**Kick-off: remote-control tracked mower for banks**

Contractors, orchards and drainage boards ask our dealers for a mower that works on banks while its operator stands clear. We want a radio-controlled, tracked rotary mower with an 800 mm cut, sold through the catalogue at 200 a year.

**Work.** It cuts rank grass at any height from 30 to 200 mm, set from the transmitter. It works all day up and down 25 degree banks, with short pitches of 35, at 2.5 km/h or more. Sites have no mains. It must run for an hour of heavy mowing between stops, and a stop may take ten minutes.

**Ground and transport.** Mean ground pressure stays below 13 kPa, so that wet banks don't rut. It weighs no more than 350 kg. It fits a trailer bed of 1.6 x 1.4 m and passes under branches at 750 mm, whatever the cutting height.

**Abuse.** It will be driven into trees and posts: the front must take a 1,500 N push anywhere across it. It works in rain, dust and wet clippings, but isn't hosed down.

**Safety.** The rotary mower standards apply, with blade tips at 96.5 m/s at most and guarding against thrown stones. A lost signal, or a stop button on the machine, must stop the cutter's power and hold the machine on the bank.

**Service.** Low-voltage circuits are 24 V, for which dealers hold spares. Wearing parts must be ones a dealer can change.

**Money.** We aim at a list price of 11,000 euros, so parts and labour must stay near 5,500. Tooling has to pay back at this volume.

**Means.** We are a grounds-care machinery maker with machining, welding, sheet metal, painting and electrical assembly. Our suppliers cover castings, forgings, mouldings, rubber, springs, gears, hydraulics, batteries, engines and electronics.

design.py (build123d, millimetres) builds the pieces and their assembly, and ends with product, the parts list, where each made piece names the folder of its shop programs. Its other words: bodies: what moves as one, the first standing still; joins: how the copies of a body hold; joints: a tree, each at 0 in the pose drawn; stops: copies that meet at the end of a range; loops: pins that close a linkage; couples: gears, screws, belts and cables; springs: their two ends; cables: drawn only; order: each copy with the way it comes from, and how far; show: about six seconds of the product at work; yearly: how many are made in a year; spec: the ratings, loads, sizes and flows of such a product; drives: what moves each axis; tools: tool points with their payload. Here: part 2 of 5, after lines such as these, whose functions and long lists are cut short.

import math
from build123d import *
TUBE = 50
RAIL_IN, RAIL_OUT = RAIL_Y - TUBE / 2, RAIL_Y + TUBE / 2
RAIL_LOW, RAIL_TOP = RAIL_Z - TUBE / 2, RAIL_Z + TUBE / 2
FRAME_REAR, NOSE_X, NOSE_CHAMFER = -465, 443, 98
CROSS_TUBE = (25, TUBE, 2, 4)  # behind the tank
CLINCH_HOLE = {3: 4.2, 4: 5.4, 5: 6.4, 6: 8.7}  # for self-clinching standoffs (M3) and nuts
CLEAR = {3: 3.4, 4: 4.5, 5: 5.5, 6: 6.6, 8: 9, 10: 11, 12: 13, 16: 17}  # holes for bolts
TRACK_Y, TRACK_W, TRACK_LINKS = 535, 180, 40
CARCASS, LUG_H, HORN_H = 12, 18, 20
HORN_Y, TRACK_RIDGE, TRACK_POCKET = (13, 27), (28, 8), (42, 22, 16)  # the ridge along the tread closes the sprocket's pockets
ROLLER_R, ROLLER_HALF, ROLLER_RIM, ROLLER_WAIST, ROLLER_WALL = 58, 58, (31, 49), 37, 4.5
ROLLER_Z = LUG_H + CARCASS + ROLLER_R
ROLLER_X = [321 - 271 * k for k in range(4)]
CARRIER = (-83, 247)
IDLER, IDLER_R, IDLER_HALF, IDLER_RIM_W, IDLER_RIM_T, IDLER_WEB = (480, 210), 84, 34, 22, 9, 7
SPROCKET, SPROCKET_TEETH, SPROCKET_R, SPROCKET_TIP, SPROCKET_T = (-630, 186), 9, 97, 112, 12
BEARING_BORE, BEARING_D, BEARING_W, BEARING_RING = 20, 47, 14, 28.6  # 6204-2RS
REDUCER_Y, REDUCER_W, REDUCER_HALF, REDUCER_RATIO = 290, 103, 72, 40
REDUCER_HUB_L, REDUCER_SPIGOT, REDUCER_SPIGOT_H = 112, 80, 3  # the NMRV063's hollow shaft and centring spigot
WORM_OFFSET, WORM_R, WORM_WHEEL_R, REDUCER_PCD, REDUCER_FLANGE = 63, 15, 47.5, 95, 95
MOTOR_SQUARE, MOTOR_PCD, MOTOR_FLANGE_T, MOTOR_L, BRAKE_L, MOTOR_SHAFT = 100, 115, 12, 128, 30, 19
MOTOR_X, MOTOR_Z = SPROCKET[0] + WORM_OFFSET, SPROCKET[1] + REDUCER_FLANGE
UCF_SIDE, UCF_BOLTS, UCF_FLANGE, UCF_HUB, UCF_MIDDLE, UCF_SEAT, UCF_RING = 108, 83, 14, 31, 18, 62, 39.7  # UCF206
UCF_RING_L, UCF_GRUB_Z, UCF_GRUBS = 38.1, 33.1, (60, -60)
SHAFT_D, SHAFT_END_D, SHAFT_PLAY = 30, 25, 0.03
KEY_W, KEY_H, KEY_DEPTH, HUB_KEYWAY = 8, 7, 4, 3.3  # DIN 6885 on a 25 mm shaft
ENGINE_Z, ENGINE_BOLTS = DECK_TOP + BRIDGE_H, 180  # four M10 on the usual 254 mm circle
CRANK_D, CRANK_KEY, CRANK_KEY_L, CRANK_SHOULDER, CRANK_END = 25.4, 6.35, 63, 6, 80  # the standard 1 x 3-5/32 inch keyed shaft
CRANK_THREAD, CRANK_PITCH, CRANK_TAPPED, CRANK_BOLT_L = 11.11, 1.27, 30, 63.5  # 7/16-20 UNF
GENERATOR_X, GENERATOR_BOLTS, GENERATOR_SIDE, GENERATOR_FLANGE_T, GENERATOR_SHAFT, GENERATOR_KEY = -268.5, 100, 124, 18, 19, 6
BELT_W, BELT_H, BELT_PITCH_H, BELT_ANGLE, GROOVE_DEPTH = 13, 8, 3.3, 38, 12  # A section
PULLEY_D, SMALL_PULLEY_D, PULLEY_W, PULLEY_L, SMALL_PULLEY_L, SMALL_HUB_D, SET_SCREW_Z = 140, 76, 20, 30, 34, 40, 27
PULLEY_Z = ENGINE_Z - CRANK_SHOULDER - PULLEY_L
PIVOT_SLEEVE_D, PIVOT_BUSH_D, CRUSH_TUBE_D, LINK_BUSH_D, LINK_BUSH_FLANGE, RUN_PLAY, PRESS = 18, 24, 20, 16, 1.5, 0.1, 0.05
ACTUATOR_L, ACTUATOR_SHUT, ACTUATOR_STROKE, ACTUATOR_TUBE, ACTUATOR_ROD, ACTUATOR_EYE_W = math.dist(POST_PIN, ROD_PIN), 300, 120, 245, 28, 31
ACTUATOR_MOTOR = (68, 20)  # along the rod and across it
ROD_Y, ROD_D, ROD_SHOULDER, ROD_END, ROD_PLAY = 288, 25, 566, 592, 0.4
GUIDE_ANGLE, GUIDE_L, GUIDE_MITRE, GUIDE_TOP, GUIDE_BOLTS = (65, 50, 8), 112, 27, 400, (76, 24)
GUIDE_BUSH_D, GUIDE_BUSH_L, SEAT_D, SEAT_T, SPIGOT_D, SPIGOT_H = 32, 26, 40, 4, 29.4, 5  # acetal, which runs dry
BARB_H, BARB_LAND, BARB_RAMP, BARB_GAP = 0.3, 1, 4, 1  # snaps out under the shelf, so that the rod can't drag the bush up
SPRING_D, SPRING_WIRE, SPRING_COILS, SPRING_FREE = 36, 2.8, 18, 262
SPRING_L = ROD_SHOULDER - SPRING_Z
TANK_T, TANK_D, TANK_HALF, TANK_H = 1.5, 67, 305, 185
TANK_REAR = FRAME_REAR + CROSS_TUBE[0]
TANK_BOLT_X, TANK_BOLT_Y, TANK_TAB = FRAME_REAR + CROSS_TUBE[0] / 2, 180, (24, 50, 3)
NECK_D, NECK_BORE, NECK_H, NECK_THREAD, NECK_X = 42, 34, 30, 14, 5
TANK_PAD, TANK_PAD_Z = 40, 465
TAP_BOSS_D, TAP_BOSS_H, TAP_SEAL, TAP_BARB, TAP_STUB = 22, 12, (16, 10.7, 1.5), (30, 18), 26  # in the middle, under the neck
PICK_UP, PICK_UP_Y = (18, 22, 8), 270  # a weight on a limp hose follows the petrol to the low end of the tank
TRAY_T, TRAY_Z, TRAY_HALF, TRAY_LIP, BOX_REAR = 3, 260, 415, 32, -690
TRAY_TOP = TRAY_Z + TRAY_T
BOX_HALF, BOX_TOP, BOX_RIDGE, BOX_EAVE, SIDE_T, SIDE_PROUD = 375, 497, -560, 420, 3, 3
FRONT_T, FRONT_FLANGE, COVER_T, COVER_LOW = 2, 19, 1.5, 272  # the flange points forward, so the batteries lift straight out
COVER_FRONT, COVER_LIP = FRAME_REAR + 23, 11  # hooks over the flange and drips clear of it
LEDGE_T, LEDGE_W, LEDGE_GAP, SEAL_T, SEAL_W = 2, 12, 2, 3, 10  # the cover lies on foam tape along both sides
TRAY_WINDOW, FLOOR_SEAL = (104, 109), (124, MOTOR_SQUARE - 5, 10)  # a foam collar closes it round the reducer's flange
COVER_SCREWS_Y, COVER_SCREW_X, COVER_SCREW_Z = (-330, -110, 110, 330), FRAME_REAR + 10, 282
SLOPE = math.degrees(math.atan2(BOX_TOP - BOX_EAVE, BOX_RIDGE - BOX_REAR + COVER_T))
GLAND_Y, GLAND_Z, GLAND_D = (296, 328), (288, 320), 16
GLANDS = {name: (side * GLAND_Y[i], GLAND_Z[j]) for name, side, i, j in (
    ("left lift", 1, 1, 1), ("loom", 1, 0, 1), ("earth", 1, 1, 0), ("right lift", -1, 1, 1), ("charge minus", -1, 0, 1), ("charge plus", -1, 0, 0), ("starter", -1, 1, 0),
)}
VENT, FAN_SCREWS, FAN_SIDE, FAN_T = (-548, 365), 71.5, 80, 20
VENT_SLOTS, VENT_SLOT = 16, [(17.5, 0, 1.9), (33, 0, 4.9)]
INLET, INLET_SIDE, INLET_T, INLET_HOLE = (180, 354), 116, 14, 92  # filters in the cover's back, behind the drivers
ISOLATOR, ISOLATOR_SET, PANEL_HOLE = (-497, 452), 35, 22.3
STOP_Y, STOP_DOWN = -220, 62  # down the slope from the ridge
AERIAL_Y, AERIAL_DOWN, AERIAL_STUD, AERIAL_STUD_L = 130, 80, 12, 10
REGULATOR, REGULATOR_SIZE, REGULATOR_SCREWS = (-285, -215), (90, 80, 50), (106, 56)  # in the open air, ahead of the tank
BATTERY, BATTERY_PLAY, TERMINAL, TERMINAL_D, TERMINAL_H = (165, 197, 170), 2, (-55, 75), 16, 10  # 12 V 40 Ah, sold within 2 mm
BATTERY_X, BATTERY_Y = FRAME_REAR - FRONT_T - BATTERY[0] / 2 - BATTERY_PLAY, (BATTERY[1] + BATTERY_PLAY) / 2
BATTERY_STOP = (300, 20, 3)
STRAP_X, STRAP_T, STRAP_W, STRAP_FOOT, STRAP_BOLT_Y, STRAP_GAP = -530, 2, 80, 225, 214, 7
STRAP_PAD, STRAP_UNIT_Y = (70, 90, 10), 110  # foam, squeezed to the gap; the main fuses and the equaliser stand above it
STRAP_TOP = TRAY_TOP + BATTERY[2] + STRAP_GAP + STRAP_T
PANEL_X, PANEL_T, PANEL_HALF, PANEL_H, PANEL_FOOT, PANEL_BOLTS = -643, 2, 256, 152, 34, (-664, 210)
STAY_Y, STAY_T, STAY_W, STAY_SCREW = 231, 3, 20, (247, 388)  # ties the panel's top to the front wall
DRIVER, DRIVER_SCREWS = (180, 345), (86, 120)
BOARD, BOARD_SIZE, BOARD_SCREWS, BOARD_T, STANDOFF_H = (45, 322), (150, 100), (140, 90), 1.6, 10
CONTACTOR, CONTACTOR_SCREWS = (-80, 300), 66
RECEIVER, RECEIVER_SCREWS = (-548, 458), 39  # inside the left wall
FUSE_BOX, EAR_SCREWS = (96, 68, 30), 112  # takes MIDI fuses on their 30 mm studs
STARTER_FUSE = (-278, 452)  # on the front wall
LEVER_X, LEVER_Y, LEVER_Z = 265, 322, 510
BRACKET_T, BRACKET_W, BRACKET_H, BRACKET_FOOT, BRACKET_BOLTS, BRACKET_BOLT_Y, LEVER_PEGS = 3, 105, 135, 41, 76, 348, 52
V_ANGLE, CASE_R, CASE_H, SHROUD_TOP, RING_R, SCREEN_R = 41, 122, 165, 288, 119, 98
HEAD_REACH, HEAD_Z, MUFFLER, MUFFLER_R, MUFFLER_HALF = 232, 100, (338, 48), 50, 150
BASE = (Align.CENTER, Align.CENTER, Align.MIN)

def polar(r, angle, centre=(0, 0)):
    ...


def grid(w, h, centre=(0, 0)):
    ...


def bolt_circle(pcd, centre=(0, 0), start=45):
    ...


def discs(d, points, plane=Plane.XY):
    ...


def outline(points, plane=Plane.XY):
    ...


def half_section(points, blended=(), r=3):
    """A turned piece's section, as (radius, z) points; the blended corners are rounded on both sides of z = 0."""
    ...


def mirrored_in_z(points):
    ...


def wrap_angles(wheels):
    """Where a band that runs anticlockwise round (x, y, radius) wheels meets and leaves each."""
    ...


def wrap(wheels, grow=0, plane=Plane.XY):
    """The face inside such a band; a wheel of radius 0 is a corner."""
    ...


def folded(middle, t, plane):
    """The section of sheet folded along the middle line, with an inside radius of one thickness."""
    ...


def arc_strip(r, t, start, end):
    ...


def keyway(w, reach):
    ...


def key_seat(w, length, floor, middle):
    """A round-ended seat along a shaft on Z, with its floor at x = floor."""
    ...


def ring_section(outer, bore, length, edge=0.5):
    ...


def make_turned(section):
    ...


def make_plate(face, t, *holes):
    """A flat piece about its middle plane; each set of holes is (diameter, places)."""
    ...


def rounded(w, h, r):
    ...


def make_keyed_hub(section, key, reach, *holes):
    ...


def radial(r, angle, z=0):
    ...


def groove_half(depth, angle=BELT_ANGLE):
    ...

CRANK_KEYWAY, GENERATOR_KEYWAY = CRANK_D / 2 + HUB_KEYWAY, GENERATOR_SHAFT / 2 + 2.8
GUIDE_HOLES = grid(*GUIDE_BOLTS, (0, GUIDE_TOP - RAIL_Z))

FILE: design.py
def make_guide_bracket():
    """Unequal angle: the shelf lies along Y, the leg that is bolted to the rail along Z."""
    w, h, t = GUIDE_ANGLE
    half, taper = GUIDE_L / 2, w * math.tan(math.radians(GUIDE_MITRE))
    with BuildPart() as bracket:
        extrude(outline([(0, 0), (w, 0), (w, t), (t, t), (t, h), (0, h)], Plane.YZ), amount=half, both=True)
        extrude(outline([(-half, 0), (half, 0), (half - taper, w), (taper - half, w)]), amount=h, both=True, mode=Mode.INTERSECT)
        extrude(discs(GUIDE_BUSH_D, [(0, RAIL_IN - ROD_Y)]), amount=t, mode=Mode.SUBTRACT)
        extrude(discs(CLEAR[8], GUIDE_HOLES, Plane.XZ), amount=t, both=True, mode=Mode.SUBTRACT)
    return bracket.part


def guide_bush_section():
    b, r, s, top = (ROD_D + ROD_PLAY) / 2, (GUIDE_BUSH_D + PRESS) / 2, SPIGOT_D / 2, SEAT_T + SPIGOT_H
    catch = -GUIDE_ANGLE[2] - BARB_GAP
    barb = [(r, catch - BARB_LAND - BARB_RAMP), (r + BARB_H, catch - BARB_LAND), (r + BARB_H, catch), (r, catch)]
    return [(b, 0.5 - GUIDE_BUSH_L), (b + 0.5, -GUIDE_BUSH_L), (r - 0.8, -GUIDE_BUSH_L), (r, 0.8 - GUIDE_BUSH_L), *barb, (r, 0), (SEAT_D / 2, 0), (SEAT_D / 2, SEAT_T), (s, SEAT_T), (s, top - 1), (s - 1, top), (b + 0.5, top), (b, top - 0.5)]


def make_guide_bush():
    return make_turned(guide_bush_section())


SPRING_CAP = [(ROD_D / 2 + 0.2, -SPIGOT_H), (SPIGOT_D / 2 - 1, -SPIGOT_H), (SPIGOT_D / 2, 1 - SPIGOT_H), (SPIGOT_D / 2, 0), (SEAT_D / 2 - 1, 0), (SEAT_D / 2 - 1, SEAT_T - 1), (SEAT_D / 2 - 2, SEAT_T), (8.15, SEAT_T), (8.15, 0), (ROD_D / 2 + 0.2, 0)]


def make_spring_cap():
    return make_turned(SPRING_CAP)


def make_ring(outer, bore, length):
    with BuildPart() as ring:
        Cylinder(outer / 2, length, align=BASE)
        Cylinder(bore / 2, length, align=BASE, mode=Mode.SUBTRACT)
    return ring.part


def make_lift_spring():
    return make_ring(SPRING_D, SPRING_D - 2 * SPRING_WIRE, SPRING_L)


# ---- Tank, about the middle of its bottom


def make_tank_half(way, hole_d, hole_at):
    """Front and top (way 1), or back and bottom (way -1)."""
    x, z = TANK_D / 2 - TANK_T / 2, TANK_H / 2 - TANK_T / 2
    middle = [(way * a, TANK_H / 2 + way * b) for a, b in ((x, TANK_T / 2 - z), (x, z), (-x, z))]
    with BuildPart() as half:
        extrude(folded(middle, TANK_T, Plane.XZ), amount=TANK_HALF - TANK_T, both=True)
        extrude(discs(hole_d, [hole_at]), amount=TANK_H, mode=Mode.SUBTRACT)
    return half.part


def make_tank_front():
    return make_tank_half(1, NECK_BORE, (NECK_X, 0))


def make_tank_back():
    return make_tank_half(-1, 10, (0, 0))


def make_tank_end():
    return make_plate(rounded(TANK_D - 0.5, TANK_H - 0.5, 2), TANK_T)


def make_tank_tab():
    return make_plate(rounded(*TANK_TAB[:2], 2), TANK_TAB[2], (CLINCH_HOLE[6], [(TANK_BOLT_X - TANK_REAR + TANK_TAB[0] / 2, 0)]))


TANK_NECK = [(NECK_BORE / 2, 0), (NECK_D / 2, 0), (NECK_D / 2, NECK_H - 1.5), (NECK_D / 2 - 1.5, NECK_H), (NECK_BORE / 2, NECK_H)]
TAP_BOSS = ring_section(TAP_BOSS_D, 10, TAP_BOSS_H)


def make_tank_neck():
    return make_turned(TANK_NECK)


def make_tap_boss():
    return make_turned(TAP_BOSS)


# ---- Rear box, about the middle of the tray's front edge, on its top

STRAP_HOLES = [(STRAP_X, k * STRAP_BOLT_Y) for k in (1, -1)]
PANEL_HOLES = [(PANEL_BOLTS[0], k * PANEL_BOLTS[1]) for k in (1, -1)]
BOX_ORIGIN = Vector(FRAME_REAR, 0, TRAY_TOP)
BOX_IN = BOX_HALF - SIDE_T
LIP_HOLES = [(y, COVER_SCREW_Z - TRAY_TOP) for y in COVER_SCREWS_Y]
TOP_HOLES = [(COVER_SCREW_X - FRAME_REAR, y) for y in COVER_SCREWS_Y]
INLETS = [(k * INLET[0], INLET[1]) for k in (1, -1)]


def on_slope(y, down):
    """The cover's outside, so far down from its ridge."""
    x, z = polar(-down, SLOPE, (BOX_RIDGE, BOX_TOP))
    return Plane((x, y, z), x_dir=(0, 1, 0), z_dir=(-math.sin(math.radians(SLOPE)), 0, math.cos(math.radians(SLOPE))))


STOP_PLANE, AERIAL_PLANE = on_slope(STOP_Y, STOP_DOWN), on_slope(AERIAL_Y, AERIAL_DOWN)


def in_box(points):
    """Side-view points of the machine, from the box's origin."""
    return [(x - FRAME_REAR, z - TRAY_TOP, *rest) for x, z, *rest in points]


def make_tray():
    back, low = BOX_REAR + TRAY_T / 2, TRAY_Z + TRAY_T / 2
    with BuildPart() as tray:
        extrude(folded(in_box([(FRAME_REAR, low), (back, low), (back, TRAY_Z + TRAY_LIP)]), TRAY_T, Plane.XZ), amount=TRAY_HALF, both=True)
        with BuildSketch():
            with Locations(*[(MOTOR_X - FRAME_REAR, k * (REDUCER_Y - (TRAY_WINDOW[1] - TRAY_WINDOW[0]) / 2)) for k in (1, -1)]):
                RectangleRounded(*TRAY_WINDOW, 5)
            for d, places in ((CLEAR[6], STRAP_HOLES), (CLEAR[5], PANEL_HOLES)):
                add(discs(d, [(x - FRAME_REAR, y) for x, y in places]))
        extrude(amount=-TRAY_T, mode=Mode.SUBTRACT)
        extrude(discs(CLINCH_HOLE[5], LIP_HOLES, Plane.YZ), amount=BOX_REAR, mode=Mode.SUBTRACT)
    return tray.part


def make_box_front():
    x, top = FRAME_REAR - FRONT_T / 2, BOX_TOP - COVER_T - FRONT_T / 2
    with BuildPart() as wall:
        extrude(folded(in_box([(x, TRAY_TOP), (x, top), (FRAME_REAR + FRONT_FLANGE, top)]), FRONT_T, Plane.XZ), amount=BOX_IN, both=True)
        extrude(discs(CLINCH_HOLE[5], TOP_HOLES), amount=BOX_TOP, mode=Mode.SUBTRACT)
        for d, places in ((GLAND_D + 0.3, GLANDS.values()), (CLINCH_HOLE[4], ears(STARTER_FUSE))):
            extrude(discs(d, [(y, z - TRAY_TOP) for y, z in places], Plane.YZ), amount=-FRONT_T, mode=Mode.SUBTRACT)
    return wall.part


def make_box_side(*holes):
    lip, back, top = BOX_REAR + TRAY_T, BOX_REAR - COVER_T - SIDE_PROUD, BOX_TOP + SIDE_PROUD
    corners = [(FRAME_REAR, TRAY_TOP), (FRAME_REAR, top), (BOX_RIDGE - 1, top), (back, BOX_EAVE + 2), (back, TRAY_Z + TRAY_LIP + 1), (lip, TRAY_Z + TRAY_LIP + 1), (lip, TRAY_TOP + 4), (lip + 4, TRAY_TOP)]
    with BuildSketch() as face:
        add(outline(in_box(corners)))
        with Locations(*in_box([VENT])):
            with PolarLocations(0, VENT_SLOTS, start_angle=180 / VENT_SLOTS):
                add(wrap(VENT_SLOT), mode=Mode.SUBTRACT)
    return make_plate(face.sketch, SIDE_T, (CLEAR[4], in_box(grid(FAN_SCREWS, FAN_SCREWS, VENT))), *holes)


def make_left_box_side():
    return make_box_side((PANEL_HOLE, in_box([ISOLATOR])), (CLEAR[4], in_box(ears(RECEIVER, RECEIVER_SCREWS))))


def make_right_box_side():
    return make_box_side()


def cover_line(inset, front, low):
    """Top, slope and back of the box, so far inside the cover's outer face."""
    back, top = BOX_REAR - COVER_T + inset, BOX_TOP - inset
    ridge = BOX_RIDGE + inset * math.tan(math.radians(SLOPE / 2))
    return [(front, top), (ridge, top), (back, top - (ridge - back) * math.tan(math.radians(SLOPE))), (back, low)]


def make_box_cover():
    half = COVER_T / 2
    middle = [(COVER_FRONT - half, BOX_TOP - COVER_LIP), *cover_line(half, COVER_FRONT - half, COVER_LOW)]
    with BuildPart() as cover:
        extrude(folded(in_box(middle), COVER_T, Plane.XZ), amount=BOX_IN - 1, both=True)
        extrude(discs(CLEAR[5], TOP_HOLES), amount=BOX_TOP, mode=Mode.SUBTRACT)
        with BuildSketch(Plane.YZ):
            add(discs(CLEAR[5], LIP_HOLES))
            with Locations(*[(y, z - TRAY_TOP) for y, z in INLETS]):
                RectangleRounded(INLET_HOLE, INLET_HOLE, 2)
        extrude(amount=BOX_REAR, mode=Mode.SUBTRACT)
        for d, plane in ((PANEL_HOLE, STOP_PLANE), (AERIAL_STUD + 0.3, AERIAL_PLANE)):
            extrude(discs(d, [(0, 0)], Plane(Pos(-BOX_ORIGIN) * plane.location)), amount=2 * COVER_T, both=True, mode=Mode.SUBTRACT)
    return cover.part


def make_cover_strip(inset, t, w):
    with BuildPart() as strip:
        extrude(folded(in_box(cover_line(inset, FRAME_REAR - FRONT_T, TRAY_Z + TRAY_LIP + 1)), t, Plane.XZ), amount=w / 2, both=True)
    return strip.part


def make_cover_ledge():
    return make_cover_strip(COVER_T + LEDGE_GAP + LEDGE_T / 2, LEDGE_T, LEDGE_W)


def make_cover_seal():
    return make_cover_strip(COVER_T + LEDGE_GAP - SEAL_T / 2, SEAL_T, SEAL_W)


def make_floor_seal():
    outer, inner, t = FLOOR_SEAL
    with BuildPart() as seal:
        with BuildSketch():
            RectangleRounded(outer, outer, 10)
            RectangleRounded(inner, inner, 7.5, mode=Mode.SUBTRACT)
        extrude(amount=t)
    return seal.part


def make_battery_strap():
    y, low, top = BATTERY_Y + BATTERY[1] / 2 + BATTERY_PLAY + STRAP_T / 2, STRAP_T / 2, STRAP_TOP - TRAY_TOP - STRAP_T / 2
    with BuildPart() as strap:
        extrude(folded([(-STRAP_FOOT, low), (-y, low), (-y, top), (y, top), (y, low), (STRAP_FOOT, low)], STRAP_T, Plane.YZ), amount=STRAP_W / 2, both=True)
        extrude(discs(CLEAR[6], [(0, y) for _, y in STRAP_HOLES]), amount=STRAP_T, mode=Mode.SUBTRACT)
        extrude(discs(CLINCH_HOLE[4], [(0, y) for y in STRAP_M4], Plane.XY.offset(top)), amount=STRAP_T, both=True, mode=Mode.SUBTRACT)
    return strap.part


def make_battery_stop():
    return make_plate(rounded(*BATTERY_STOP[:2], 2), BATTERY_STOP[2])


def ears(centre, pitch=EAR_SCREWS):
    return [(centre[0] + k * pitch / 2, centre[1]) for k in (-1, 1)]


PANEL_M4 = [p for k in (1, -1) for p in grid(*DRIVER_SCREWS, (k * DRIVER[0], DRIVER[1]))] + ears(CONTACTOR, CONTACTOR_SCREWS)
STRAP_M4 = [y for k in (1, -1) for y, _ in ears((k * STRAP_UNIT_Y, 0))]
PANEL_M3 = grid(*BOARD_SCREWS, BOARD)
STAY_HOLES = [(k * STAY_SCREW[0], STAY_SCREW[1]) for k in (1, -1)]


def make_electrics_panel():
    x, low = PANEL_X - PANEL_T / 2, TRAY_TOP + PANEL_T / 2
    with BuildPart() as panel:
        extrude(folded(in_box([(x, TRAY_TOP + PANEL_H), (x, low), (PANEL_X - PANEL_FOOT, low)]), PANEL_T, Plane.XZ), amount=PANEL_HALF, both=True)
        extrude(discs(CLINCH_HOLE[5], [(x - FRAME_REAR, y) for x, y in PANEL_HOLES]), amount=PANEL_T, mode=Mode.SUBTRACT)
        for d, places in ((CLINCH_HOLE[4], PANEL_M4), (CLINCH_HOLE[3], PANEL_M3), (CLEAR[4], STAY_HOLES)):
            extrude(discs(d, [(y, z - TRAY_TOP) for y, z in places], Plane.YZ), amount=BOX_REAR, mode=Mode.SUBTRACT)
    return panel.part


def make_panel_stay():
    """About its screw, on the face that the panel lies against."""
    half = STAY_T / 2
    y = STAY_Y + half - STAY_SCREW[0]
    with BuildPart() as stay:
        extrude(folded([(half, PANEL_HALF - STAY_SCREW[0]), (half, y), (FRAME_REAR - FRONT_T - PANEL_X, y)], STAY_T, Plane.XY), amount=STAY_W / 2, both=True)
        extrude(discs(CLINCH_HOLE[4], [(0, 0)], Plane.YZ), amount=STAY_T, mode=Mode.SUBTRACT)
    return stay.part


def make_control_board():
    with BuildPart() as board:
        extrude(rounded(*BOARD_SIZE, 3), amount=BOARD_T)
        extrude(discs(3.2, grid(*BOARD_SCREWS)), amount=BOARD_T, mode=Mode.SUBTRACT)
    return board.part


def make_lever_bracket():
    half = BRACKET_T / 2
    with BuildPart() as bracket:
        extrude(folded([(half, BRACKET_H), (half, half), (BRACKET_FOOT, half)], BRACKET_T, Plane.YZ), amount=BRACKET_W / 2, both=True)
        fillet(bracket.edges().filter_by(Axis.Y).group_by(Axis.Z)[-1], 8)
        extrude(discs(CLEAR[8], [(k * BRACKET_BOLTS / 2, BRACKET_BOLT_Y - LEVER_Y) for k in (-1, 1)]), amount=BRACKET_T, mode=Mode.SUBTRACT)
        with BuildSketch(Plane.XZ):
            with Locations((0, LEVER_Z - RAIL_TOP)):
                Circle(CLEAR[8] / 2)
                with GridLocations(LEVER_PEGS + 8, 0, 2, 1):
                    SlotOverall(24, 6.3)
        extrude(amount=-BRACKET_T, mode=Mode.SUBTRACT)
    return bracket.part


# ---- Standard parts

HEX_FLATS = {3: 5.5, 4: 7, 5: 8, 6: 10, 8: 13, 10: 16, 12: 18, 16: 24}
HEAD_H = {6: 4, 8: 5.3, 10: 6.4, 12: 7.5, 16: 10}
LOCK_NUT_H = {4: (3.2, 5), 5: (4.7, 6.2), 6: (5.2, 7), 8: (6.8, 9.2), 10: (8.4, 11.4), 12: (10.8, 14.4), 16: (14.8, 19.6)}
FLANGE_HEAD = {6: (10, 6.6, 14.2, 1.1), 8: (13, 8.1, 18, 1.2), 10: (15, 9.2, 22.3, 1.5), 12: (16, 11.5, 26.6, 1.8), CRANK_THREAD: (15.9, 9.9, 23.6, 1.8)}  # DIN 6921: flats, height, flange, its edge
CLINCH_BODY = {4: (7.9, 2), 5: (8.7, 2), 6: (11, 4)}
WASHER = {10: (20, 10.5, 2), 12: (24, 13, 2.5)}
LARGE_WASHER = (37, 13, 3)  # ISO 7093 M12
THIN_NUT_H = 8


def hexagon(flats, h):
    """A hexagon with its corners turned off."""
    r, drop = flats / 2, 0.06 * flats
    with BuildPart() as head:
        with BuildSketch():
            RegularPolygon(r, 6, major_radius=False)
        extrude(amount=h)
        revolve(half_section([(0, 0), (0.99 * r, 0), (1.16 * r, drop), (1.16 * r, h - drop), (0.99 * r, h), (0, h)]), Axis.Z, mode=Mode.INTERSECT)
    return head.part


def shank(d, length):
    return half_section([(0, 0), (d / 2, 0), (d / 2, 0.5 - length), (d / 2 - 0.5, -length), (0, -length)])


def socket(flats, z):
    with BuildSketch(Plane.XY.offset(z)) as sketch:
        RegularPolygon(flats / 2, 6, major_radius=False)
    return sketch.sketch


def make_bolt(d, length):
    with BuildPart() as bolt:
        add(hexagon(HEX_FLATS[d], HEAD_H[d]))
        revolve(shank(d, length), Axis.Z)
    return bolt.part


def make_flange_bolt(d, length):
    flats, h, flange, edge = FLANGE_HEAD[d]
    with BuildPart() as bolt:
        add(hexagon(flats, h))
        revolve(half_section([(0, 0), (flange / 2, 0), (flange / 2, edge), (0.45 * flats, 0.4 * h), (0, 0.4 * h)]), Axis.Z)
        revolve(shank(d, length), Axis.Z)
    return bolt.part


def make_shoulder_screw(length):
    """ISO 7379, with a 10 mm shoulder and an M8 thread."""
    r, end = 4.99, -length - 13
    with BuildPart() as screw:
        revolve(half_section([(0, 7), (7.3, 7), (8, 6.3), (8, 0), (r, 0), (r, -length), (4, -length), (4, end + 0.7), (3.3, end), (0, end)]), Axis.Z)
        extrude(socket(5, 7), amount=-4.2, mode=Mode.SUBTRACT)
    return screw.part


def make_cap_screw(d, length):
    with BuildPart() as screw:
        Cylinder(HEX_FLATS[d] / 2, d, align=BASE)
        chamfer(screw.edges().sort_by(Axis.Z)[-1], 0.09 * d)
        revolve(shank(d, length), Axis.Z)
        extrude(socket(d - 2, d), amount=-0.55 * d, mode=Mode.SUBTRACT)
    return screw.part


def make_button_screw(d, length):
    r, h = {3: (2.8, 2.4), 4: (3.8, 2.2), 5: (4.75, 2.75)}[d]
    with BuildPart() as screw:
        revolve(half_section([(0, 0), (r, 0), (r, 0.15 * h), (0.85 * r, 0.55 * h), (0.45 * r, h), (0, h)]), Axis.Z)
        revolve(shank(d, length), Axis.Z)
        extrude(socket(0.6 * d, h), amount=-0.6 * h, mode=Mode.SUBTRACT)
    return screw.part


def make_countersunk_screw(d, length):
    with BuildPart() as screw:
        revolve(half_section([(0, 0), (1.12 * d, 0), (d / 2, -0.62 * d), (0, -0.62 * d)]), Axis.Z)
        revolve(shank(d, length), Axis.Z)
        extrude(socket(d - 4, 0), amount=-0.36 * d, mode=Mode.SUBTRACT)
    return screw.part


def make_set_screw(d, length):
    with BuildPart() as screw:
        revolve(shank(d, length), Axis.Z)
        extrude(socket(d / 2, 0), amount=-0.6 * d, mode=Mode.SUBTRACT)
    return screw.part


def make_nut(d, h, whole=0):
    with BuildPart() as nut:
        add(hexagon(HEX_FLATS[d], h))
        if whole:
            with Locations((0, 0, h)):
                Cone(0.47 * HEX_FLATS[d], 0.4 * HEX_FLATS[d], whole - h, align=BASE)
        Cylinder(d / 2, 4 * h, mode=Mode.SUBTRACT)
    return nut.part


def make_lock_nut(d):
    return make_nut(d, *LOCK_NUT_H[d])


def make_flange_nut(d):
    _, _, flange, edge = FLANGE_HEAD[d]
    with BuildPart() as nut:
        add(hexagon(HEX_FLATS[d], d))
        revolve(half_section([(0, 0), (flange / 2, 0), (flange / 2, edge), (0.45 * HEX_FLATS[d], 0.35 * d), (0, 0.35 * d)]), Axis.Z)
        Cylinder(d / 2, 4 * d, mode=Mode.SUBTRACT)
    return nut.part


def make_clinch_nut(d):
    (body, h), neck = CLINCH_BODY[d], CLINCH_HOLE[d] / 2
    return make_turned([(d / 2, -0.9), (neck, -0.9), (neck, 0), (body / 2, 0), (body / 2, h), (d / 2, h)])


def make_standoff():
    return make_ring(CLINCH_HOLE[3], 3, PANEL_T + STANDOFF_H)


def make_key(w, h, length):
    with BuildPart() as key:
        extrude(key_seat(w, length, 0, 0), amount=h)
    return key.part


def make_gland():
    """Body, sealing ring and dome nut; it seats on the wall at z = 0."""
    r = GLAND_D / 2
    with BuildPart() as gland:
        revolve(half_section([(0, -7), (r - 0.7, -7), (r, -6.3), (r, 0), (9.4, 0), (9.4, 1), (r, 1), (r, 14), (9.1, 14), (9.1, 17), (8.3, 20.5), (6.2, 23), (0, 23)]), Axis.Z)
        extrude(socket(19, 1), amount=4.5)
        extrude(socket(19, 6.5), amount=8)
        Cylinder(5.4, 60, mode=Mode.SUBTRACT)
    return gland.part


def make_gland_nut():
    with BuildPart() as nut:
        add(hexagon(22, 5))
        Cylinder(GLAND_D / 2, 12, mode=Mode.SUBTRACT)
    return nut.part


def make_bearing_inner():
    return make_ring(BEARING_RING, BEARING_BORE, BEARING_W)

def make_bearing_outer():
    r, b = BEARING_D / 2, BEARING_RING / 2 + 0.05
    return make_turned([(b, 0.3), (r - 3.5, 0.3), (r - 3.5, 0), (r, 0), (r, BEARING_W), (r - 3.5, BEARING_W), (r - 3.5, BEARING_W - 0.3), (b, BEARING_W - 0.3)])


def make_flange_bearing_housing():
    with BuildPart() as housing:
        extrude(rounded(UCF_SIDE, UCF_SIDE, (UCF_SIDE - UCF_BOLTS) / 2), amount=UCF_FLANGE)
        with Locations((0, 0, UCF_FLANGE)):
            Cone(39.5, 36.8, UCF_HUB - UCF_FLANGE, align=BASE)
        Cylinder(UCF_SEAT / 2 - 4, 2 * UCF_HUB, mode=Mode.SUBTRACT)
        with Locations((0, 0, UCF_MIDDLE)):
            Cylinder(UCF_RING / 2 + 8, 19)
            Cylinder(UCF_RING / 2 + 0.05, 19, mode=Mode.SUBTRACT)
        extrude(discs(12, grid(UCF_BOLTS, UCF_BOLTS)), amount=UCF_HUB, mode=Mode.SUBTRACT)
    return housing.part


def make_flange_bearing_ring():
    with BuildPart() as ring:
        add(make_ring(UCF_RING, SHAFT_D, UCF_RING_L))
        extrude([discs(6, [(0, 0)], radial(0, angle, UCF_GRUB_Z)).face() for angle in UCF_GRUBS], amount=UCF_RING, mode=Mode.SUBTRACT)
    return ring.part


# ---- Track

TRACK_WHEELS = [(*SPROCKET, SPROCKET_R), (ROLLER_X[-1], ROLLER_Z, ROLLER_R), (ROLLER_X[0], ROLLER_Z, ROLLER_R), (*IDLER, IDLER_R), (*CARRIER, ROLLER_R)]


def track_runs():
    """The cord line, as (length, wheel, angle, False) for each arc and (length, wheel, angle, True) for the straight after it."""
    runs, angles = [], wrap_angles(TRACK_WHEELS)
    for wheel, after, (on, off) in zip(TRACK_WHEELS, TRACK_WHEELS[1:] + TRACK_WHEELS[:1], angles):
        runs.append((math.radians(off - on) * (wheel[2] + CARCASS / 2), wheel, on, False))
        runs.append((math.dist(polar(wheel[2], off, wheel), polar(after[2], off, after)), wheel, off, True))
    return runs


TRACK_LENGTH = sum(run[0] for run in track_runs())
TRACK_PITCH = TRACK_LENGTH / TRACK_LINKS


def on_track(s):
    """The plane on the cord line, s from the sprocket's rearmost tooth: x along the track, z outward."""
    runs = track_runs()
    s = (s + math.radians((180 - runs[0][2]) % 360) * (SPROCKET_R + CARCASS / 2)) % TRACK_LENGTH
    for length, wheel, angle, straight in runs:
        if s <= length:
            break
        s -= length
    r = wheel[2] + CARCASS / 2
    angle += 0 if straight else math.degrees(s / r)
    (x, z), (nx, nz) = polar(s if straight else 0, angle + 90, polar(r, angle, wheel)), polar(1, angle)
    return Plane((x, 0, z), x_dir=(-nz, 0, nx), z_dir=(nx, 0, nz))


def tapered_block(foot, crown, low, high, side):
    """Flat flanks between two outlines whose edges are parallel."""
    a, b = ([(u, side * v, z) for u, v in points] for points, z in ((foot, low), (crown, high)))
    flanks = [[a[k - 1], a[k], b[k], b[k - 1]] for k in range(len(a))]
    return Solid(Shell([Face(Wire.make_polygon(corners)) for corners in (a, b, *flanks)])).fix()


def make_track():
    """Each link has a bar and a block on either side of the ridge; inside, a pocket for the sprocket and two guide horns."""
    low, high, edge, (a, b) = CARCASS / 2 - 5, CARCASS / 2 + LUG_H, TRACK_W / 2 - 0.5, HORN_Y
    bar = [(-19, edge), (21, edge), (21, 62), (9, 38), (-31, 38), (-19, 62)], [(-11, edge - 11), (13, edge - 11), (13, 64), (2, 42), (-22, 42), (-11, 64)]
    block = [(-22, 48), (22, 48), (22, 15), (-22, 15)], [(-15, 43), (15, 43), (15, 20), (-15, 20)]
    horn = [(-14, b), (14, b), (14, a), (-14, a)], [(-5, b - 4), (5, b - 4), (5, a + 2), (-5, a + 2)]
    with BuildPart() as track:
        extrude(wrap(TRACK_WHEELS, CARCASS, Plane.XZ), amount=TRACK_W / 2, both=True)
        extrude(wrap(TRACK_WHEELS, CARCASS + TRACK_RIDGE[1], Plane.XZ), amount=TRACK_RIDGE[0] / 2, both=True)
        extrude(wrap(TRACK_WHEELS, 0, Plane.XZ), amount=TRACK_W, both=True, mode=Mode.SUBTRACT)
        with Locations(*[on_track(k * TRACK_PITCH).offset(-CARCASS / 2) for k in range(TRACK_LINKS)]):
            Box(*TRACK_POCKET[:2], 2 * TRACK_POCKET[2], mode=Mode.SUBTRACT)
        for faces, shift, root, tip in ((bar, 0, low, high), (block, -30, low, high - 1), (horn, 0, -2, -CARCASS / 2 - HORN_H)):
            pair = [tapered_block(*faces, root, tip, side) for side in (1, -1)]
            add([on_track((k + 0.5) * TRACK_PITCH + shift).location * lug for k in range(TRACK_LINKS) for lug in pair])
        Box(3 * TRACK_LENGTH, 2 * TRACK_W, 20, align=(Align.CENTER, Align.CENTER, Align.MAX), mode=Mode.SUBTRACT)  # lugs flatten on the ground
    return track.part


# ---- Worm reducer, about its output axis Y, with the worm upright in front of it

REDUCER_HUB_D = 40
REDUCER_HOLES = bolt_circle(REDUCER_PCD) + bolt_circle(REDUCER_PCD, start=0)


def make_reducer_housing():
    half, front = REDUCER_W / 2, WORM_OFFSET + 39
    with BuildPart() as housing:
        with BuildSketch(Plane.XZ):
            with Locations(((front - REDUCER_HALF) / 2, 0)):
                RectangleRounded(front + REDUCER_HALF, 2 * REDUCER_HALF, 10)
        extrude(amount=half, both=True)
        with BuildSketch(Plane.XZ) as fins:
            with Locations(((front - REDUCER_HALF) / 2, 0)):
                Rectangle(2 * front + 40, 2 * REDUCER_HALF + 20)
            add(wrap([(0, 0, 60), (WORM_OFFSET + 27, -63, 0), (WORM_OFFSET + 27, REDUCER_HALF + 20, 0), (WORM_OFFSET - 36, REDUCER_HALF + 20, 0)]), mode=Mode.SUBTRACT)
        extrude([Pos(0, 12 * k + 4.5, 0) * face for k in range(-3, 4) for face in fins.sketch.faces()], amount=9, dir=(0, -1, 0), mode=Mode.SUBTRACT)
        extrude(discs(REDUCER_SPIGOT, [(0, 0)], Plane.XZ), amount=half + REDUCER_SPIGOT_H, both=True)
        chamfer(housing.edges().filter_by(GeomType.CIRCLE).filter_by(lambda edge: abs(edge.arc_center.Y) > half + 1), 0.8)
        with Locations((WORM_OFFSET, 0, REDUCER_HALF - 5)):
            Cylinder(34, REDUCER_FLANGE - REDUCER_HALF, align=BASE)
        extrude(Pos(WORM_OFFSET, 0, REDUCER_FLANGE) * rounded(MOTOR_SQUARE, MOTOR_SQUARE, 8), amount=-14)
        extrude(discs(2 * WORM_WHEEL_R + 6, [(0, 0)], Plane.XZ), amount=22, both=True, mode=Mode.SUBTRACT)
        extrude(discs(REDUCER_HUB_D + 0.1, [(0, 0)], Plane.XZ), amount=REDUCER_W, both=True, mode=Mode.SUBTRACT)
        extrude(discs(2 * WORM_R + 0.1, [(WORM_OFFSET, 0)], Plane.XY.offset(-56)), amount=200, mode=Mode.SUBTRACT)
        extrude(discs(2 * WORM_R + 8, [(WORM_OFFSET, 0)]), amount=36, both=True, mode=Mode.SUBTRACT)
        extrude(discs(60, [(WORM_OFFSET, 0)], Plane.XY.offset(REDUCER_FLANGE)), amount=-4, mode=Mode.SUBTRACT)
        extrude(discs(8, bolt_circle(MOTOR_PCD, (WORM_OFFSET, 0)), Plane.XY.offset(REDUCER_FLANGE)), amount=-14, mode=Mode.SUBTRACT)
        for side in (1, -1):
            extrude(discs(8, REDUCER_HOLES, Plane.XZ.offset(side * (half - 8))), amount=8, both=True, mode=Mode.SUBTRACT)
    return housing.part


def make_worm_wheel():
    """On its keyed hollow hub, along Z."""
    b, h, half = SHAFT_END_D / 2, REDUCER_HUB_D / 2, REDUCER_HUB_L / 2
    return make_keyed_hub(mirrored_in_z([(b, half), (h, half), (h, 21.9), (h + 8, 21.9), (h + 8, 13), (WORM_WHEEL_R - 3, 13), (WORM_WHEEL_R, 9)]), KEY_W, b + HUB_KEYWAY)


def make_worm():
    top = REDUCER_FLANGE - 6
    with BuildPart() as worm:
        revolve(half_section([(0, -55.9), (WORM_R, -55.9), (WORM_R, -35.9), *mirrored_in_z([(WORM_R + 3, -35.9), (WORM_R + 3, -32), (10, -31), (10, -26), (WORM_R, -22)]), (WORM_R, 35.9), (WORM_R, top), (MOTOR_SHAFT / 2, top), (MOTOR_SHAFT / 2, top - 38), (0, top - 38)]), Axis.Z)
        extrude(Pos(0, 0, top) * keyway(GENERATOR_KEY, GENERATOR_KEYWAY), amount=38, both=True, mode=Mode.SUBTRACT)
    return worm.part


def make_motor_stator():
    with BuildPart() as motor:
        extrude(rounded(MOTOR_SQUARE, MOTOR_SQUARE, 8), amount=MOTOR_FLANGE_T)
        with BuildSketch():
            Circle(48)
            with PolarLocations(48, 20):
                Rectangle(9, 7, mode=Mode.SUBTRACT)
        extrude(amount=MOTOR_L)
        extrude(discs(59.9, [(0, 0)]), amount=-3)
        revolve(half_section([(0, -3), (10.05, -3), (10.05, 18), (26, 18), (26, MOTOR_L - 18), (10.05, MOTOR_L - 18), (10.05, MOTOR_L), (0, MOTOR_L)]), Axis.Z, mode=Mode.SUBTRACT)
        extrude(discs(CLEAR[8], bolt_circle(MOTOR_PCD)), amount=MOTOR_FLANGE_T, mode=Mode.SUBTRACT)
    return motor.part


def make_motor_rotor():
    r = MOTOR_SHAFT / 2 - 0.015
    with BuildPart() as rotor:
        revolve(half_section([(0, -40), (r - 0.5, -40), (r, -39.5), (r, -3), (10, -3), (10, 18.1), (25.5, 18.1), (25.5, MOTOR_L - 18.1), (10, MOTOR_L - 18.1), (10, MOTOR_L + 20), (0, MOTOR_L + 20)]), Axis.Z)
        extrude(key_seat(GENERATOR_KEY, 28, r - 3.5, -23), amount=GENERATOR_KEY)
    return rotor.part


def make_motor_brake():
    with BuildPart() as brake:
        Cylinder(44, BRAKE_L, align=BASE)
        chamfer(brake.edges().sort_by(Axis.Z)[-1], 4)
        Cylinder(10.05, 22, align=BASE, mode=Mode.SUBTRACT)
    return brake.part


# ---- Lift actuator, along X from its rear pin


def make_actuator_housing():
    with BuildPart() as housing:
        extrude(wrap([(0, 0, 13), (30, -13, 0), (30, 13, 0)], plane=Plane.XZ), amount=ACTUATOR_EYE_W / 2, both=True)
        with BuildSketch(Plane.XZ):
            with Locations((65, 12)):
                RectangleRounded(86, 74, 9)
        extrude(amount=23, both=True)
        with BuildSketch(Plane.XZ):  # the seam of the gear cover
            with Locations((65, 12)):
                Rectangle(90, 78)
                RectangleRounded(84, 72, 8, mode=Mode.SUBTRACT)
        extrude(amount=0.6, both=True, mode=Mode.SUBTRACT)
        extrude(discs(7, grid(68, 56, (65, 12)), Plane.XZ), amount=25, both=True)  # its screws
        extrude(discs(12, [(75, -8)], Plane.XZ), amount=-26)  # the worm's end plug
        extrude(discs(48, [(0, 0)], Plane.YZ.offset(100)), amount=28)
        extrude(discs(62, [ACTUATOR_MOTOR], Plane.XZ), amount=32)
        extrude(discs(ACTUATOR_ROD + 0.1, [(0, 0)], Plane.YZ.offset(40)), amount=100, mode=Mode.SUBTRACT)
        extrude(discs(10.2, [(0, 0)], Plane.XZ), amount=TUBE, both=True, mode=Mode.SUBTRACT)
    return housing.part


def make_actuator_tube():
    """With the channel for its end switches."""
    with BuildPart() as tube:
        with BuildSketch(Plane.YZ.offset(128)):
            Circle(20)
            with Locations((0, 17)):
                RectangleRounded(24, 30, 3)
            Circle(ACTUATOR_ROD / 2 + 0.05, mode=Mode.SUBTRACT)
        extrude(amount=ACTUATOR_TUBE - 128 - 6)
    return tube.part


def make_actuator_wiper():
    with BuildPart() as cap:
        with BuildSketch(Plane.YZ.offset(ACTUATOR_TUBE)):
            Circle(21)
            with Locations((0, 17)):
                RectangleRounded(26, 32, 4)
            Circle(ACTUATOR_ROD / 2 + 0.05, mode=Mode.SUBTRACT)
        extrude(amount=-6)
        extrude(discs(5, [(-7, 26), (7, 26), (0, -17.5)], Plane.YZ.offset(ACTUATOR_TUBE)), amount=1.5)  # screw heads
    return cap.part


def make_actuator_motor():
    with BuildPart() as motor:
        extrude(discs(60, [ACTUATOR_MOTOR], Plane.XZ.offset(32)), amount=79)
    return motor.part


def make_actuator_end_cap():
    """With its bearing boss and the heads of two tie screws."""
    with BuildPart() as cap:
        extrude(discs(61, [ACTUATOR_MOTOR], Plane.XZ.offset(111)), amount=5)
        fillet(cap.edges().filter_by(GeomType.CIRCLE).sort_by(Axis.Y)[0], 2)
        extrude(discs(22, [ACTUATOR_MOTOR], Plane.XZ.offset(116)), amount=4)
        extrude(discs(7, ears(ACTUATOR_MOTOR, 44), Plane.XZ.offset(116)), amount=2.5)
    return cap.part


def make_actuator_rod():
    """About its eye."""
    with BuildPart() as rod:
        extrude(discs(ACTUATOR_ROD, [(0, 0)], Plane.YZ.offset(13)), amount=42 - 13 - ACTUATOR_SHUT)
        extrude(discs(18, [(0, 0)], Plane.XZ), amount=ACTUATOR_EYE_W / 2, both=True)
        extrude(discs(10.2, [(0, 0)], Plane.XZ), amount=TUBE, both=True, mode=Mode.SUBTRACT)
    return rod.part


# ---- V-twin engine, about the middle of its mounting face

CYLINDERS = [Plane((0, 0, HEAD_Z), x_dir=(*polar(1, side * V_ANGLE + 90), 0), z_dir=(*polar(1, side * V_ANGLE), 0)) for side in (1, -1)]
STARTER, FILTER_AT = polar(160, -105), (-140, -136, 172)


def finned_barrel():
    with BuildPart() as barrel:
        extrude(Plane.XY.offset(80) * rounded(84, 90, 20), amount=HEAD_REACH - 90)
        extrude([Plane.XY.offset(130 + 11 * k) * rounded(122, 126, 14).face() for k in range(7)], amount=4)
        extrude(Plane.XY.offset(HEAD_REACH) * rounded(116, 112, 12), amount=-26)
    return barrel.part


def make_engine_crankcase():
    barrel = finned_barrel()
    with BuildPart() as case:
        revolve(half_section([(0, -4), (26, -4), (26, 0), (CASE_R - 12, 0), (CASE_R, 30), (CASE_R, 58), (CASE_R + 5, 58), (CASE_R + 5, 68), (CASE_R, 68), (CASE_R, CASE_H), (0, CASE_H)]), Axis.Z)
        extrude(discs(30, grid(ENGINE_BOLTS, ENGINE_BOLTS)), amount=40)
        extrude(discs(72, [STARTER], Plane.XY.offset(45)), amount=CASE_H - 45)  # starter motor
        extrude(wrap([(*STARTER, 30), (0, 0, 60)], plane=Plane.XY.offset(CASE_H - 25)), amount=25)
        extrude(discs(76, [(-10, 62)], Plane.XZ.offset(-100)), amount=-95)  # oil filter
        extrude(discs(22, [(-85, -105)], Plane.XY.offset(40)), amount=110)  # oil filler
        extrude(Pos(185, 0, 95) * rounded(140, 54, 8), amount=CASE_H - 95)  # carburettor
        extrude(discs(44, [(232, 0)], Plane.XY.offset(68)), amount=30)
        extrude(discs(46, [(232, 0)], Plane.XY.offset(CASE_H)), amount=AIR_BOX_LOW - CASE_H)
        extrude(discs(8, [(235, CASE_H - 10)], Plane.XZ), amount=42)  # fuel inlet
        with Locations(*CYLINDERS):
            add(barrel)
        extrude(discs(35.1, [(0, 0)], Plane.XY.offset(-4)), amount=2 * CASE_H, mode=Mode.SUBTRACT)
        extrude(discs(170, [(0, 0)], Plane.XY.offset(35)), amount=100, mode=Mode.SUBTRACT)
        extrude(discs(10, grid(ENGINE_BOLTS, ENGINE_BOLTS)), amount=28, mode=Mode.SUBTRACT)
    return case.part


def make_engine_crankshaft():
    """With its webs, flywheel and fan."""
    r = CRANK_D / 2 - 0.015
    steps = [(r - 1, -CRANK_END), (r, 1 - CRANK_END), (r, -CRANK_SHOULDER), (17.5, -CRANK_SHOULDER), (17.5, 35.1), (70, 35.1), (70, 60), (20, 60), (20, 110), (70, 110), (70, 134.9), (17.5, 134.9), (17.5, 185), (95, 185), (95, 240), (0, 240)]
    with BuildPart() as shaft:
        revolve(half_section([(0, CRANK_TAPPED - CRANK_END), (CRANK_THREAD / 2, CRANK_TAPPED - CRANK_END), (CRANK_THREAD / 2, -CRANK_END)] + steps), Axis.Z)
        with PolarLocations(72, 16):
            with Locations((0, 0, 240)):
                Box(44, 3, 30, align=BASE)
        extrude(key_seat(CRANK_KEY, CRANK_KEY_L, r - CRANK_KEY / 2, -CRANK_SHOULDER - 5 - CRANK_KEY_L / 2), amount=CRANK_KEY, mode=Mode.SUBTRACT)
    return shaft.part


AIR_BOX, AIR_BOX_LOW = (205, 336, 103), CASE_H + 30  # back, front, half width
SHROUD_CHEEK = [Vector(173, 124), Vector(AIR_BOX[0], 100)]


def make_engine_shroud():
    back = polar(136, 118)
    side = [back, (86, 191), (153, 190), *[(corner.X, corner.Y) for corner in SHROUD_CHEEK]]
    with BuildPart() as shroud:
        with BuildSketch(Plane.XY.offset(CASE_H)) as plan:
            with BuildLine():
                ThreePointArc(back, (-136, 0), (back[0], -back[1]))
                Polyline(*side, *[(x, -y) for x, y in reversed(side)])
            make_face()
            fillet(plan.vertices().filter_by(lambda v: 0 < v.X < AIR_BOX[0] - 1), 16)
        extrude(amount=SHROUD_TOP - CASE_H, dir=(0, 0, 1))
        with BuildSketch(Plane.XZ):
            with BuildLine():
                Polyline((280, SHROUD_TOP - 42), (280, 0), (0, 0), (0, SHROUD_TOP), (RING_R + 3, SHROUD_TOP), (RING_R + 10, SHROUD_TOP - 9))
                ThreePointArc((RING_R + 10, SHROUD_TOP - 9), (205, SHROUD_TOP - 19), (280, SHROUD_TOP - 42))
            make_face()
        revolve(axis=Axis.Z, mode=Mode.INTERSECT)
        extrude(outline([(RING_R, -56), (AIR_BOX[0], -72), (AIR_BOX[0], 72), (RING_R, 56)], Plane.XY.offset(SHROUD_TOP - 30)), amount=27)  # the badge's level pad
        with BuildSketch(Plane.XY.offset(SHROUD_TOP - 19)):  # styling grooves
            for k in range(4):
                for way in (1, -1):
                    with Locations(Location((150 - 20 * k, way * (100 + 11 * k)), way * (28 + 8 * k))):
                        SlotOverall(46, 2.5)
        extrude(amount=20, mode=Mode.SUBTRACT)
        extrude(discs(2 * SCREEN_R + 2, [(0, 0)]), amount=SHROUD_TOP, mode=Mode.SUBTRACT)
    return shroud.part


def make_engine_shroud_bolt():
    """Its flanged head."""
    with BuildPart() as head:
        add(hexagon(HEX_FLATS[6], 6))
        Cylinder(7, 1.2, align=BASE)
    return head.part


def make_engine_ring():
    z = SHROUD_TOP
    return make_turned([(SCREEN_R, z), (RING_R, z), (RING_R, z + 4), (RING_R - 4, z + 9), (SCREEN_R + 5, z + 11), (SCREEN_R, z + 8)])


def make_engine_screen():
    with BuildPart() as screen:
        with BuildSketch(Plane.XY.offset(SHROUD_TOP + 3)):
            for r in range(int(SCREEN_R), 25, -9):
                Circle(r)
                Circle(r - 3, mode=Mode.SUBTRACT)
            Circle(20)
            with PolarLocations(56, 16):
                Rectangle(80, 3.5)
            with PolarLocations(68, 4, start_angle=45):
                RectangleRounded(30, 24, 5)
                Circle(5, mode=Mode.SUBTRACT)
        extrude(amount=4)
    return screen.part


def make_engine_air_box():
    back, front, half = AIR_BOX
    top = SHROUD_TOP + 4
    plan = lambda grow, z: wrap([(back, -half - grow, 0), (front - 50, 50 - half, 50 + grow), (front - 50, half - 50, 50 + grow), (back, half + grow, 0)], plane=Plane.XY.offset(z))
    with BuildPart() as box:
        extrude(plan(0, top - 32), amount=32, dir=(0, 0, 1))
        fillet(box.edges().group_by(Axis.Z)[-1].filter_by(lambda e: e.center().X > back + 1), 9)
        extrude(plan(-4, AIR_BOX_LOW), amount=top - 32 - AIR_BOX_LOW, dir=(0, 0, 1))
        fillet(box.edges().group_by(Axis.Z)[0].filter_by(lambda e: e.center().X > back + 1), 12)
        extrude(Pos(262, 0, top) * rounded(84, 92, 12), amount=-1.5, mode=Mode.SUBTRACT)
        for side in (1, -1):  # the lid's wing nuts
            with Locations((252, side * 73, top)):
                Cylinder(14, 4, align=BASE)
                Box(30, 6, 13, align=BASE, rotation=(0, 0, side * 20))
    return box.part


def make_engine_valve_cover():
    with BuildPart() as cover:
        extrude(rounded(112, 104, 12), amount=6)
        loft([Plane.XY.offset(6) * rounded(104, 96, 12), Plane.XY.offset(24) * rounded(98, 92, 12), Plane.XY.offset(40) * rounded(54, 84, 10)], ruled=True)
        with BuildSketch(Plane.XY.offset(6)):
            with GridLocations(100, 78, 2, 2):
                RegularPolygon(5, 6, major_radius=False)
        extrude(amount=6)
    return cover.part


def make_engine_muffler():
    x, z = MUFFLER
    with BuildPart() as muffler:
        extrude(discs(2 * MUFFLER_R, [MUFFLER], Plane.XZ), amount=MUFFLER_HALF, both=True)
        fillet(muffler.edges().filter_by(GeomType.CIRCLE), 8)
        for side in (1, -1):  # the pipes from under the heads
            port = polar(HEAD_REACH - 16, side * V_ANGLE)
            with BuildLine() as pipe:
                FilletPolyline((*port, HEAD_Z - 56), (*port, HEAD_Z - 84), (x, side * 105, z - 22), radius=18)
            sweep(discs(28, [port], Plane.XY.offset(HEAD_Z - 56)), pipe.line)
        extrude(discs(28, [MUFFLER], Plane.XZ.offset(-MUFFLER_HALF)), amount=-22)
        extrude(discs(24, [MUFFLER], Plane.XZ.offset(20 - MUFFLER_HALF)), amount=-50, mode=Mode.SUBTRACT)
    return muffler.part


def make_engine_muffler_guard():
    """Along Z, with three double rows of louvres."""
    r = MUFFLER_R + 7
    with BuildPart() as guard:
        extrude(arc_strip(r, 1.5, -10, 175), amount=MUFFLER_HALF + 5, both=True)
        for z in (-MUFFLER_HALF + 14, -2, MUFFLER_HALF - 18):
            extrude(Pos(0, 0, z) * arc_strip(MUFFLER_R, 7.5, 80, 92), amount=4, dir=(0, 0, 1))
        with Locations(*[radial(r, angle, way * (18 + 10 * k)) for angle in (10, 58, 115) for way in (1, -1) for k in range(12)]):
            Box(4.5, 28, 10, mode=Mode.SUBTRACT)
    return guard.part


def make_engine_control_plate():
    """Where the throttle cable is clamped."""
    with BuildPart() as plate:
        extrude(outline([(255, 118), (288, 118), (303, 108), (304, 110), (289, 120), (257, 120), (257, 150), (255, 150)], Plane.XZ), amount=20, both=True)
        extrude(outline([(276, 118), (288, 118), (303, 108), (304, 110), (289, 120), (276, 120)], Plane.XZ), amount=88, both=True)
        extrude(discs(12, [(283, -48), (283, 0), (283, 48)], Plane.XY.offset(120)), amount=8)
        extrude(discs(8, [(0, 140)], Plane.YZ.offset(257)), amount=10)  # the governor's sealed high-speed stop
    return plate.part


def make_engine_lifting_eye():
    """Stands on a cylinder head, about the foot of its inner face."""
    with BuildPart() as eye:
        extrude(wrap([(-17, 0, 0), (17, 0, 0), (9, 22, 8), (-9, 22, 8)], plane=Plane.XZ), amount=2.5)
        extrude(discs(14, [(0, 17)], Plane.XZ), amount=2.5, mode=Mode.SUBTRACT)
    return eye.part


def make_engine_fuel_hose():
    """From the filter round the right cylinder to the carburettor."""
    x, y, z = FILTER_AT
    with BuildPart() as hose:
        with BuildLine() as way:
            FilletPolyline((x + 26, y, z), (-80, y, z), (-30, -160, z + 4), (75, -212, z), (165, -205, CASE_H + 2), (235, -125, CASE_H), (235, -75, CASE_H - 10), (235, -30, CASE_H - 10), radius=35)
        with BuildSketch(Plane((x + 26, y, z), z_dir=(1, 0, 0))):
            Circle(6)
            Circle(4, mode=Mode.SUBTRACT)
        sweep(path=way.line)
    return hose.part


def make_fuel_filter():
    return make_turned([(0, -40), (4, -40), (4, -24), (17, -20), (17, 12), (21, 12), (21, 20), (4, 24), (4, 40), (0, 40)])


def make_starter_boot():
    with BuildPart() as boot:
        extrude(rounded(16, 20, 6), amount=44)
        fillet(boot.edges().group_by(Axis.Z)[-1], 5)
    return boot.part


def make_generator_stator():
    with BuildPart() as stator:
        extrude(rounded(GENERATOR_SIDE, GENERATOR_SIDE, 12), amount=GENERATOR_FLANGE_T)
        with BuildSketch():
            Circle(62)
            with PolarLocations(62, 24):
                Rectangle(12, 8, mode=Mode.SUBTRACT)
        extrude(amount=108)
        extrude(discs(116, [(0, 0)], Plane.XY.offset(108)), amount=14)
        revolve(half_section([(0, 0), (10.05, 0), (10.05, 16), (36, 16), (36, 98), (10.05, 98), (10.05, 114), (0, 114)]), Axis.Z, mode=Mode.SUBTRACT)
        extrude(discs(CLEAR[8], grid(GENERATOR_BOLTS, GENERATOR_BOLTS)), amount=GENERATOR_FLANGE_T, mode=Mode.SUBTRACT)
    return stator.part


def make_generator_rotor():
    r, end = GENERATOR_SHAFT / 2 - 0.015, PULLEY_Z - ENGINE_Z
    with BuildPart() as rotor:
        revolve(half_section([(0, end), (r - 0.5, end), (r, end + 0.5), (r, end + SMALL_PULLEY_L), (10, end + SMALL_PULLEY_L), (10, 16.1), (35.5, 16.1), (35.5, 97.9), (10, 97.9), (10, 112), (0, 112)]), Axis.Z)
        extrude(key_seat(GENERATOR_KEY, 25, r - 3.5, end + 16), amount=GENERATOR_KEY)
    return rotor.part


def make_belt():
    """About the crankshaft, in its middle plane."""
    wheels = [(0, 0, PULLEY_D / 2), (GENERATOR_X, 0, SMALL_PULLEY_D / 2)]
    top, r = groove_half(0), PULLEY_D / 2 + BELT_PITCH_H
    with BuildPart() as belt:
        section = half_section([(r, top), (r - BELT_H, groove_half(BELT_H)), (r - BELT_H, -groove_half(BELT_H)), (r, -top)])
        sweep(section, wrap(wheels, BELT_PITCH_H).wire())
    return belt.part


# ---- Fuel fittings, levers and electrics


def make_fuel_cap():
    with BuildPart() as cap:
        revolve(half_section([(NECK_D / 2, -NECK_THREAD + 2), (27, -NECK_THREAD + 2), (27, -4), (33, -2), (33, 5), (28, 10), (17, 11), (15, 8), (0, 8), (0, 0), (NECK_D / 2, 0)]), Axis.Z)
        with PolarLocations(36, 10):
            Cylinder(5, 30, mode=Mode.SUBTRACT)
    return cap.part


def make_fuel_tap():
    reach, level = TAP_BARB
    with BuildPart() as tap:
        add(hexagon(17, 8))
        revolve(shank(10, 12), Axis.Z)
        extrude(discs(6, [(0, 0)]), amount=-TAP_STUB)  # the barb inside the tank
        Cylinder(8, 26, align=BASE)
        extrude(discs(7, [(0, level)], Plane.YZ), amount=reach)
        extrude(discs(10.1, [(0, 0)], Plane.XY.offset(12)), amount=14, mode=Mode.SUBTRACT)
        extrude(discs(4, [(0, 0)]), amount=TAP_STUB, both=True, mode=Mode.SUBTRACT)
        extrude(discs(4, [(0, level)], Plane.YZ), amount=reach, mode=Mode.SUBTRACT)
    return tap.part


def make_fuel_tap_plug():
    """Open while its lever lies along the barb."""
    with BuildPart() as plug:
        extrude(discs(10, [(0, 0)], Plane.XY.offset(12)), amount=14)
        extrude(wrap([(0, 0, 7), (22, 0, 3)], plane=Plane.XY.offset(26)), amount=5, dir=(0, 0, 1))
        extrude(discs(4, [(0, 0)]), amount=TAP_BARB[1] + 2.5, mode=Mode.SUBTRACT)
        extrude(discs(4, [(0, TAP_BARB[1])], Plane.YZ), amount=6, mode=Mode.SUBTRACT)
    return plug.part


def make_fuel_pick_up():
    """A brass weight round a strainer, with its barb."""
    d, length, barb = PICK_UP
    return make_turned([(2, -barb), (3, -barb), (3, 0), (d / 2 - 1, 0), (d / 2, 1), (d / 2, length - 2), (d / 2 - 2, length), (2, length)])


def make_tank_pad():
    return block(TANK_PAD, TANK_PAD, CROSS_TUBE[0])


def make_strap_pad():
    return block(*STRAP_PAD)


def make_lever_housing():
    with BuildPart() as housing:
        revolve(half_section([(4, 0), (38, 0), (38, 16), (35, 20), (7, 20), (7, 31), (11, 31), (11, 34), (0, 34), (0, 16), (4, 16)]), Axis.Z)
        extrude(discs(6, [(k * LEVER_PEGS / 2, 0) for k in (-1, 1)]), amount=-BRACKET_T)
        extrude(discs(12, [(0, 10)], Plane.XZ.offset(-30)), amount=-22)
    return housing.part


def make_lever():
    with BuildPart() as lever:
        revolve(half_section([(7.05, 20), (34, 20), (34, 26), (28, 31), (7.05, 31)]), Axis.Z)
        extrude(discs(9, [(0, 26)], Plane.XZ.offset(20)), amount=28)
        extrude(discs(17, [(0, 30)], Plane.XZ.offset(44)), amount=28)
        with BuildSketch(Plane.XY.offset(22)):
            with Locations((0, -72)):
                RectangleRounded(18, 14, 5)
        extrude(amount=52)
    return lever.part


def make_battery():
    with BuildPart() as battery:
        extrude(rounded(*BATTERY[:2], 5), amount=BATTERY[2])
        fillet(battery.edges().group_by(Axis.Z)[-1], 3)
        extrude(discs(TERMINAL_D, [(TERMINAL[0], k * TERMINAL[1]) for k in (-1, 1)], Plane.XY.offset(BATTERY[2])), amount=TERMINAL_H)
    return battery.part


def finned(w, h, depth, base, fins):
    with BuildPart() as block:
        extrude(rounded(w, h, 3), amount=depth)
        with BuildSketch(Plane.XY.offset(base)):
            with GridLocations(w / fins, 0, fins - 1, 1):
                Rectangle(0.6 * w / fins, h + 2)
        extrude(amount=depth, mode=Mode.SUBTRACT)
    return block.part


def make_eared(body, w, h, hole, places):
    """A unit on a 3 mm foot with screw holes."""
    with BuildPart() as unit:
        add(body)
        extrude(rounded(w, h, 3), amount=3)
        extrude(discs(hole, places), amount=3, mode=Mode.SUBTRACT)
    return unit.part


def block(w, h, depth):
    with BuildPart() as piece:
        extrude(rounded(w, h, 4), amount=depth)
    return piece.part


def make_motor_driver():
    return make_eared(finned(96, 106, 36, 24, 12), 98, 130, CLEAR[4], grid(*DRIVER_SCREWS))


def make_regulator():
    return make_eared(finned(*REGULATOR_SIZE, 18, 11), REGULATOR_SCREWS[0] + 14, REGULATOR_SIZE[1], CLEAR[5], grid(*REGULATOR_SCREWS))


def make_small_unit(w, h, depth, pitch):
    return make_eared(block(w, h, depth), pitch + 12, 24, CLEAR[4], ears((0, 0), pitch))


def make_contactor():
    return make_small_unit(50, 62, 38, CONTACTOR_SCREWS)


def make_receiver():
    return make_small_unit(26, 40, 15, RECEIVER_SCREWS)


def make_fuse_holder():
    return make_small_unit(*FUSE_BOX, EAR_SCREWS)


def make_equaliser():
    return make_small_unit(90, 68, 26, EAR_SCREWS)


def make_aerial():
    """A low dome on a hollow stud, which its lead passes through."""
    with BuildPart() as aerial:
        Cylinder(23, 15, align=BASE)
        fillet(aerial.edges().sort_by(Axis.Z)[-1], 7)
        revolve(shank(AERIAL_STUD, AERIAL_STUD_L), Axis.Z)
    return aerial.part


def make_aerial_nut():
    with BuildPart() as nut:
        add(hexagon(15, 2.5))
        Cylinder(AERIAL_STUD / 2, 12, mode=Mode.SUBTRACT)
    return nut.part
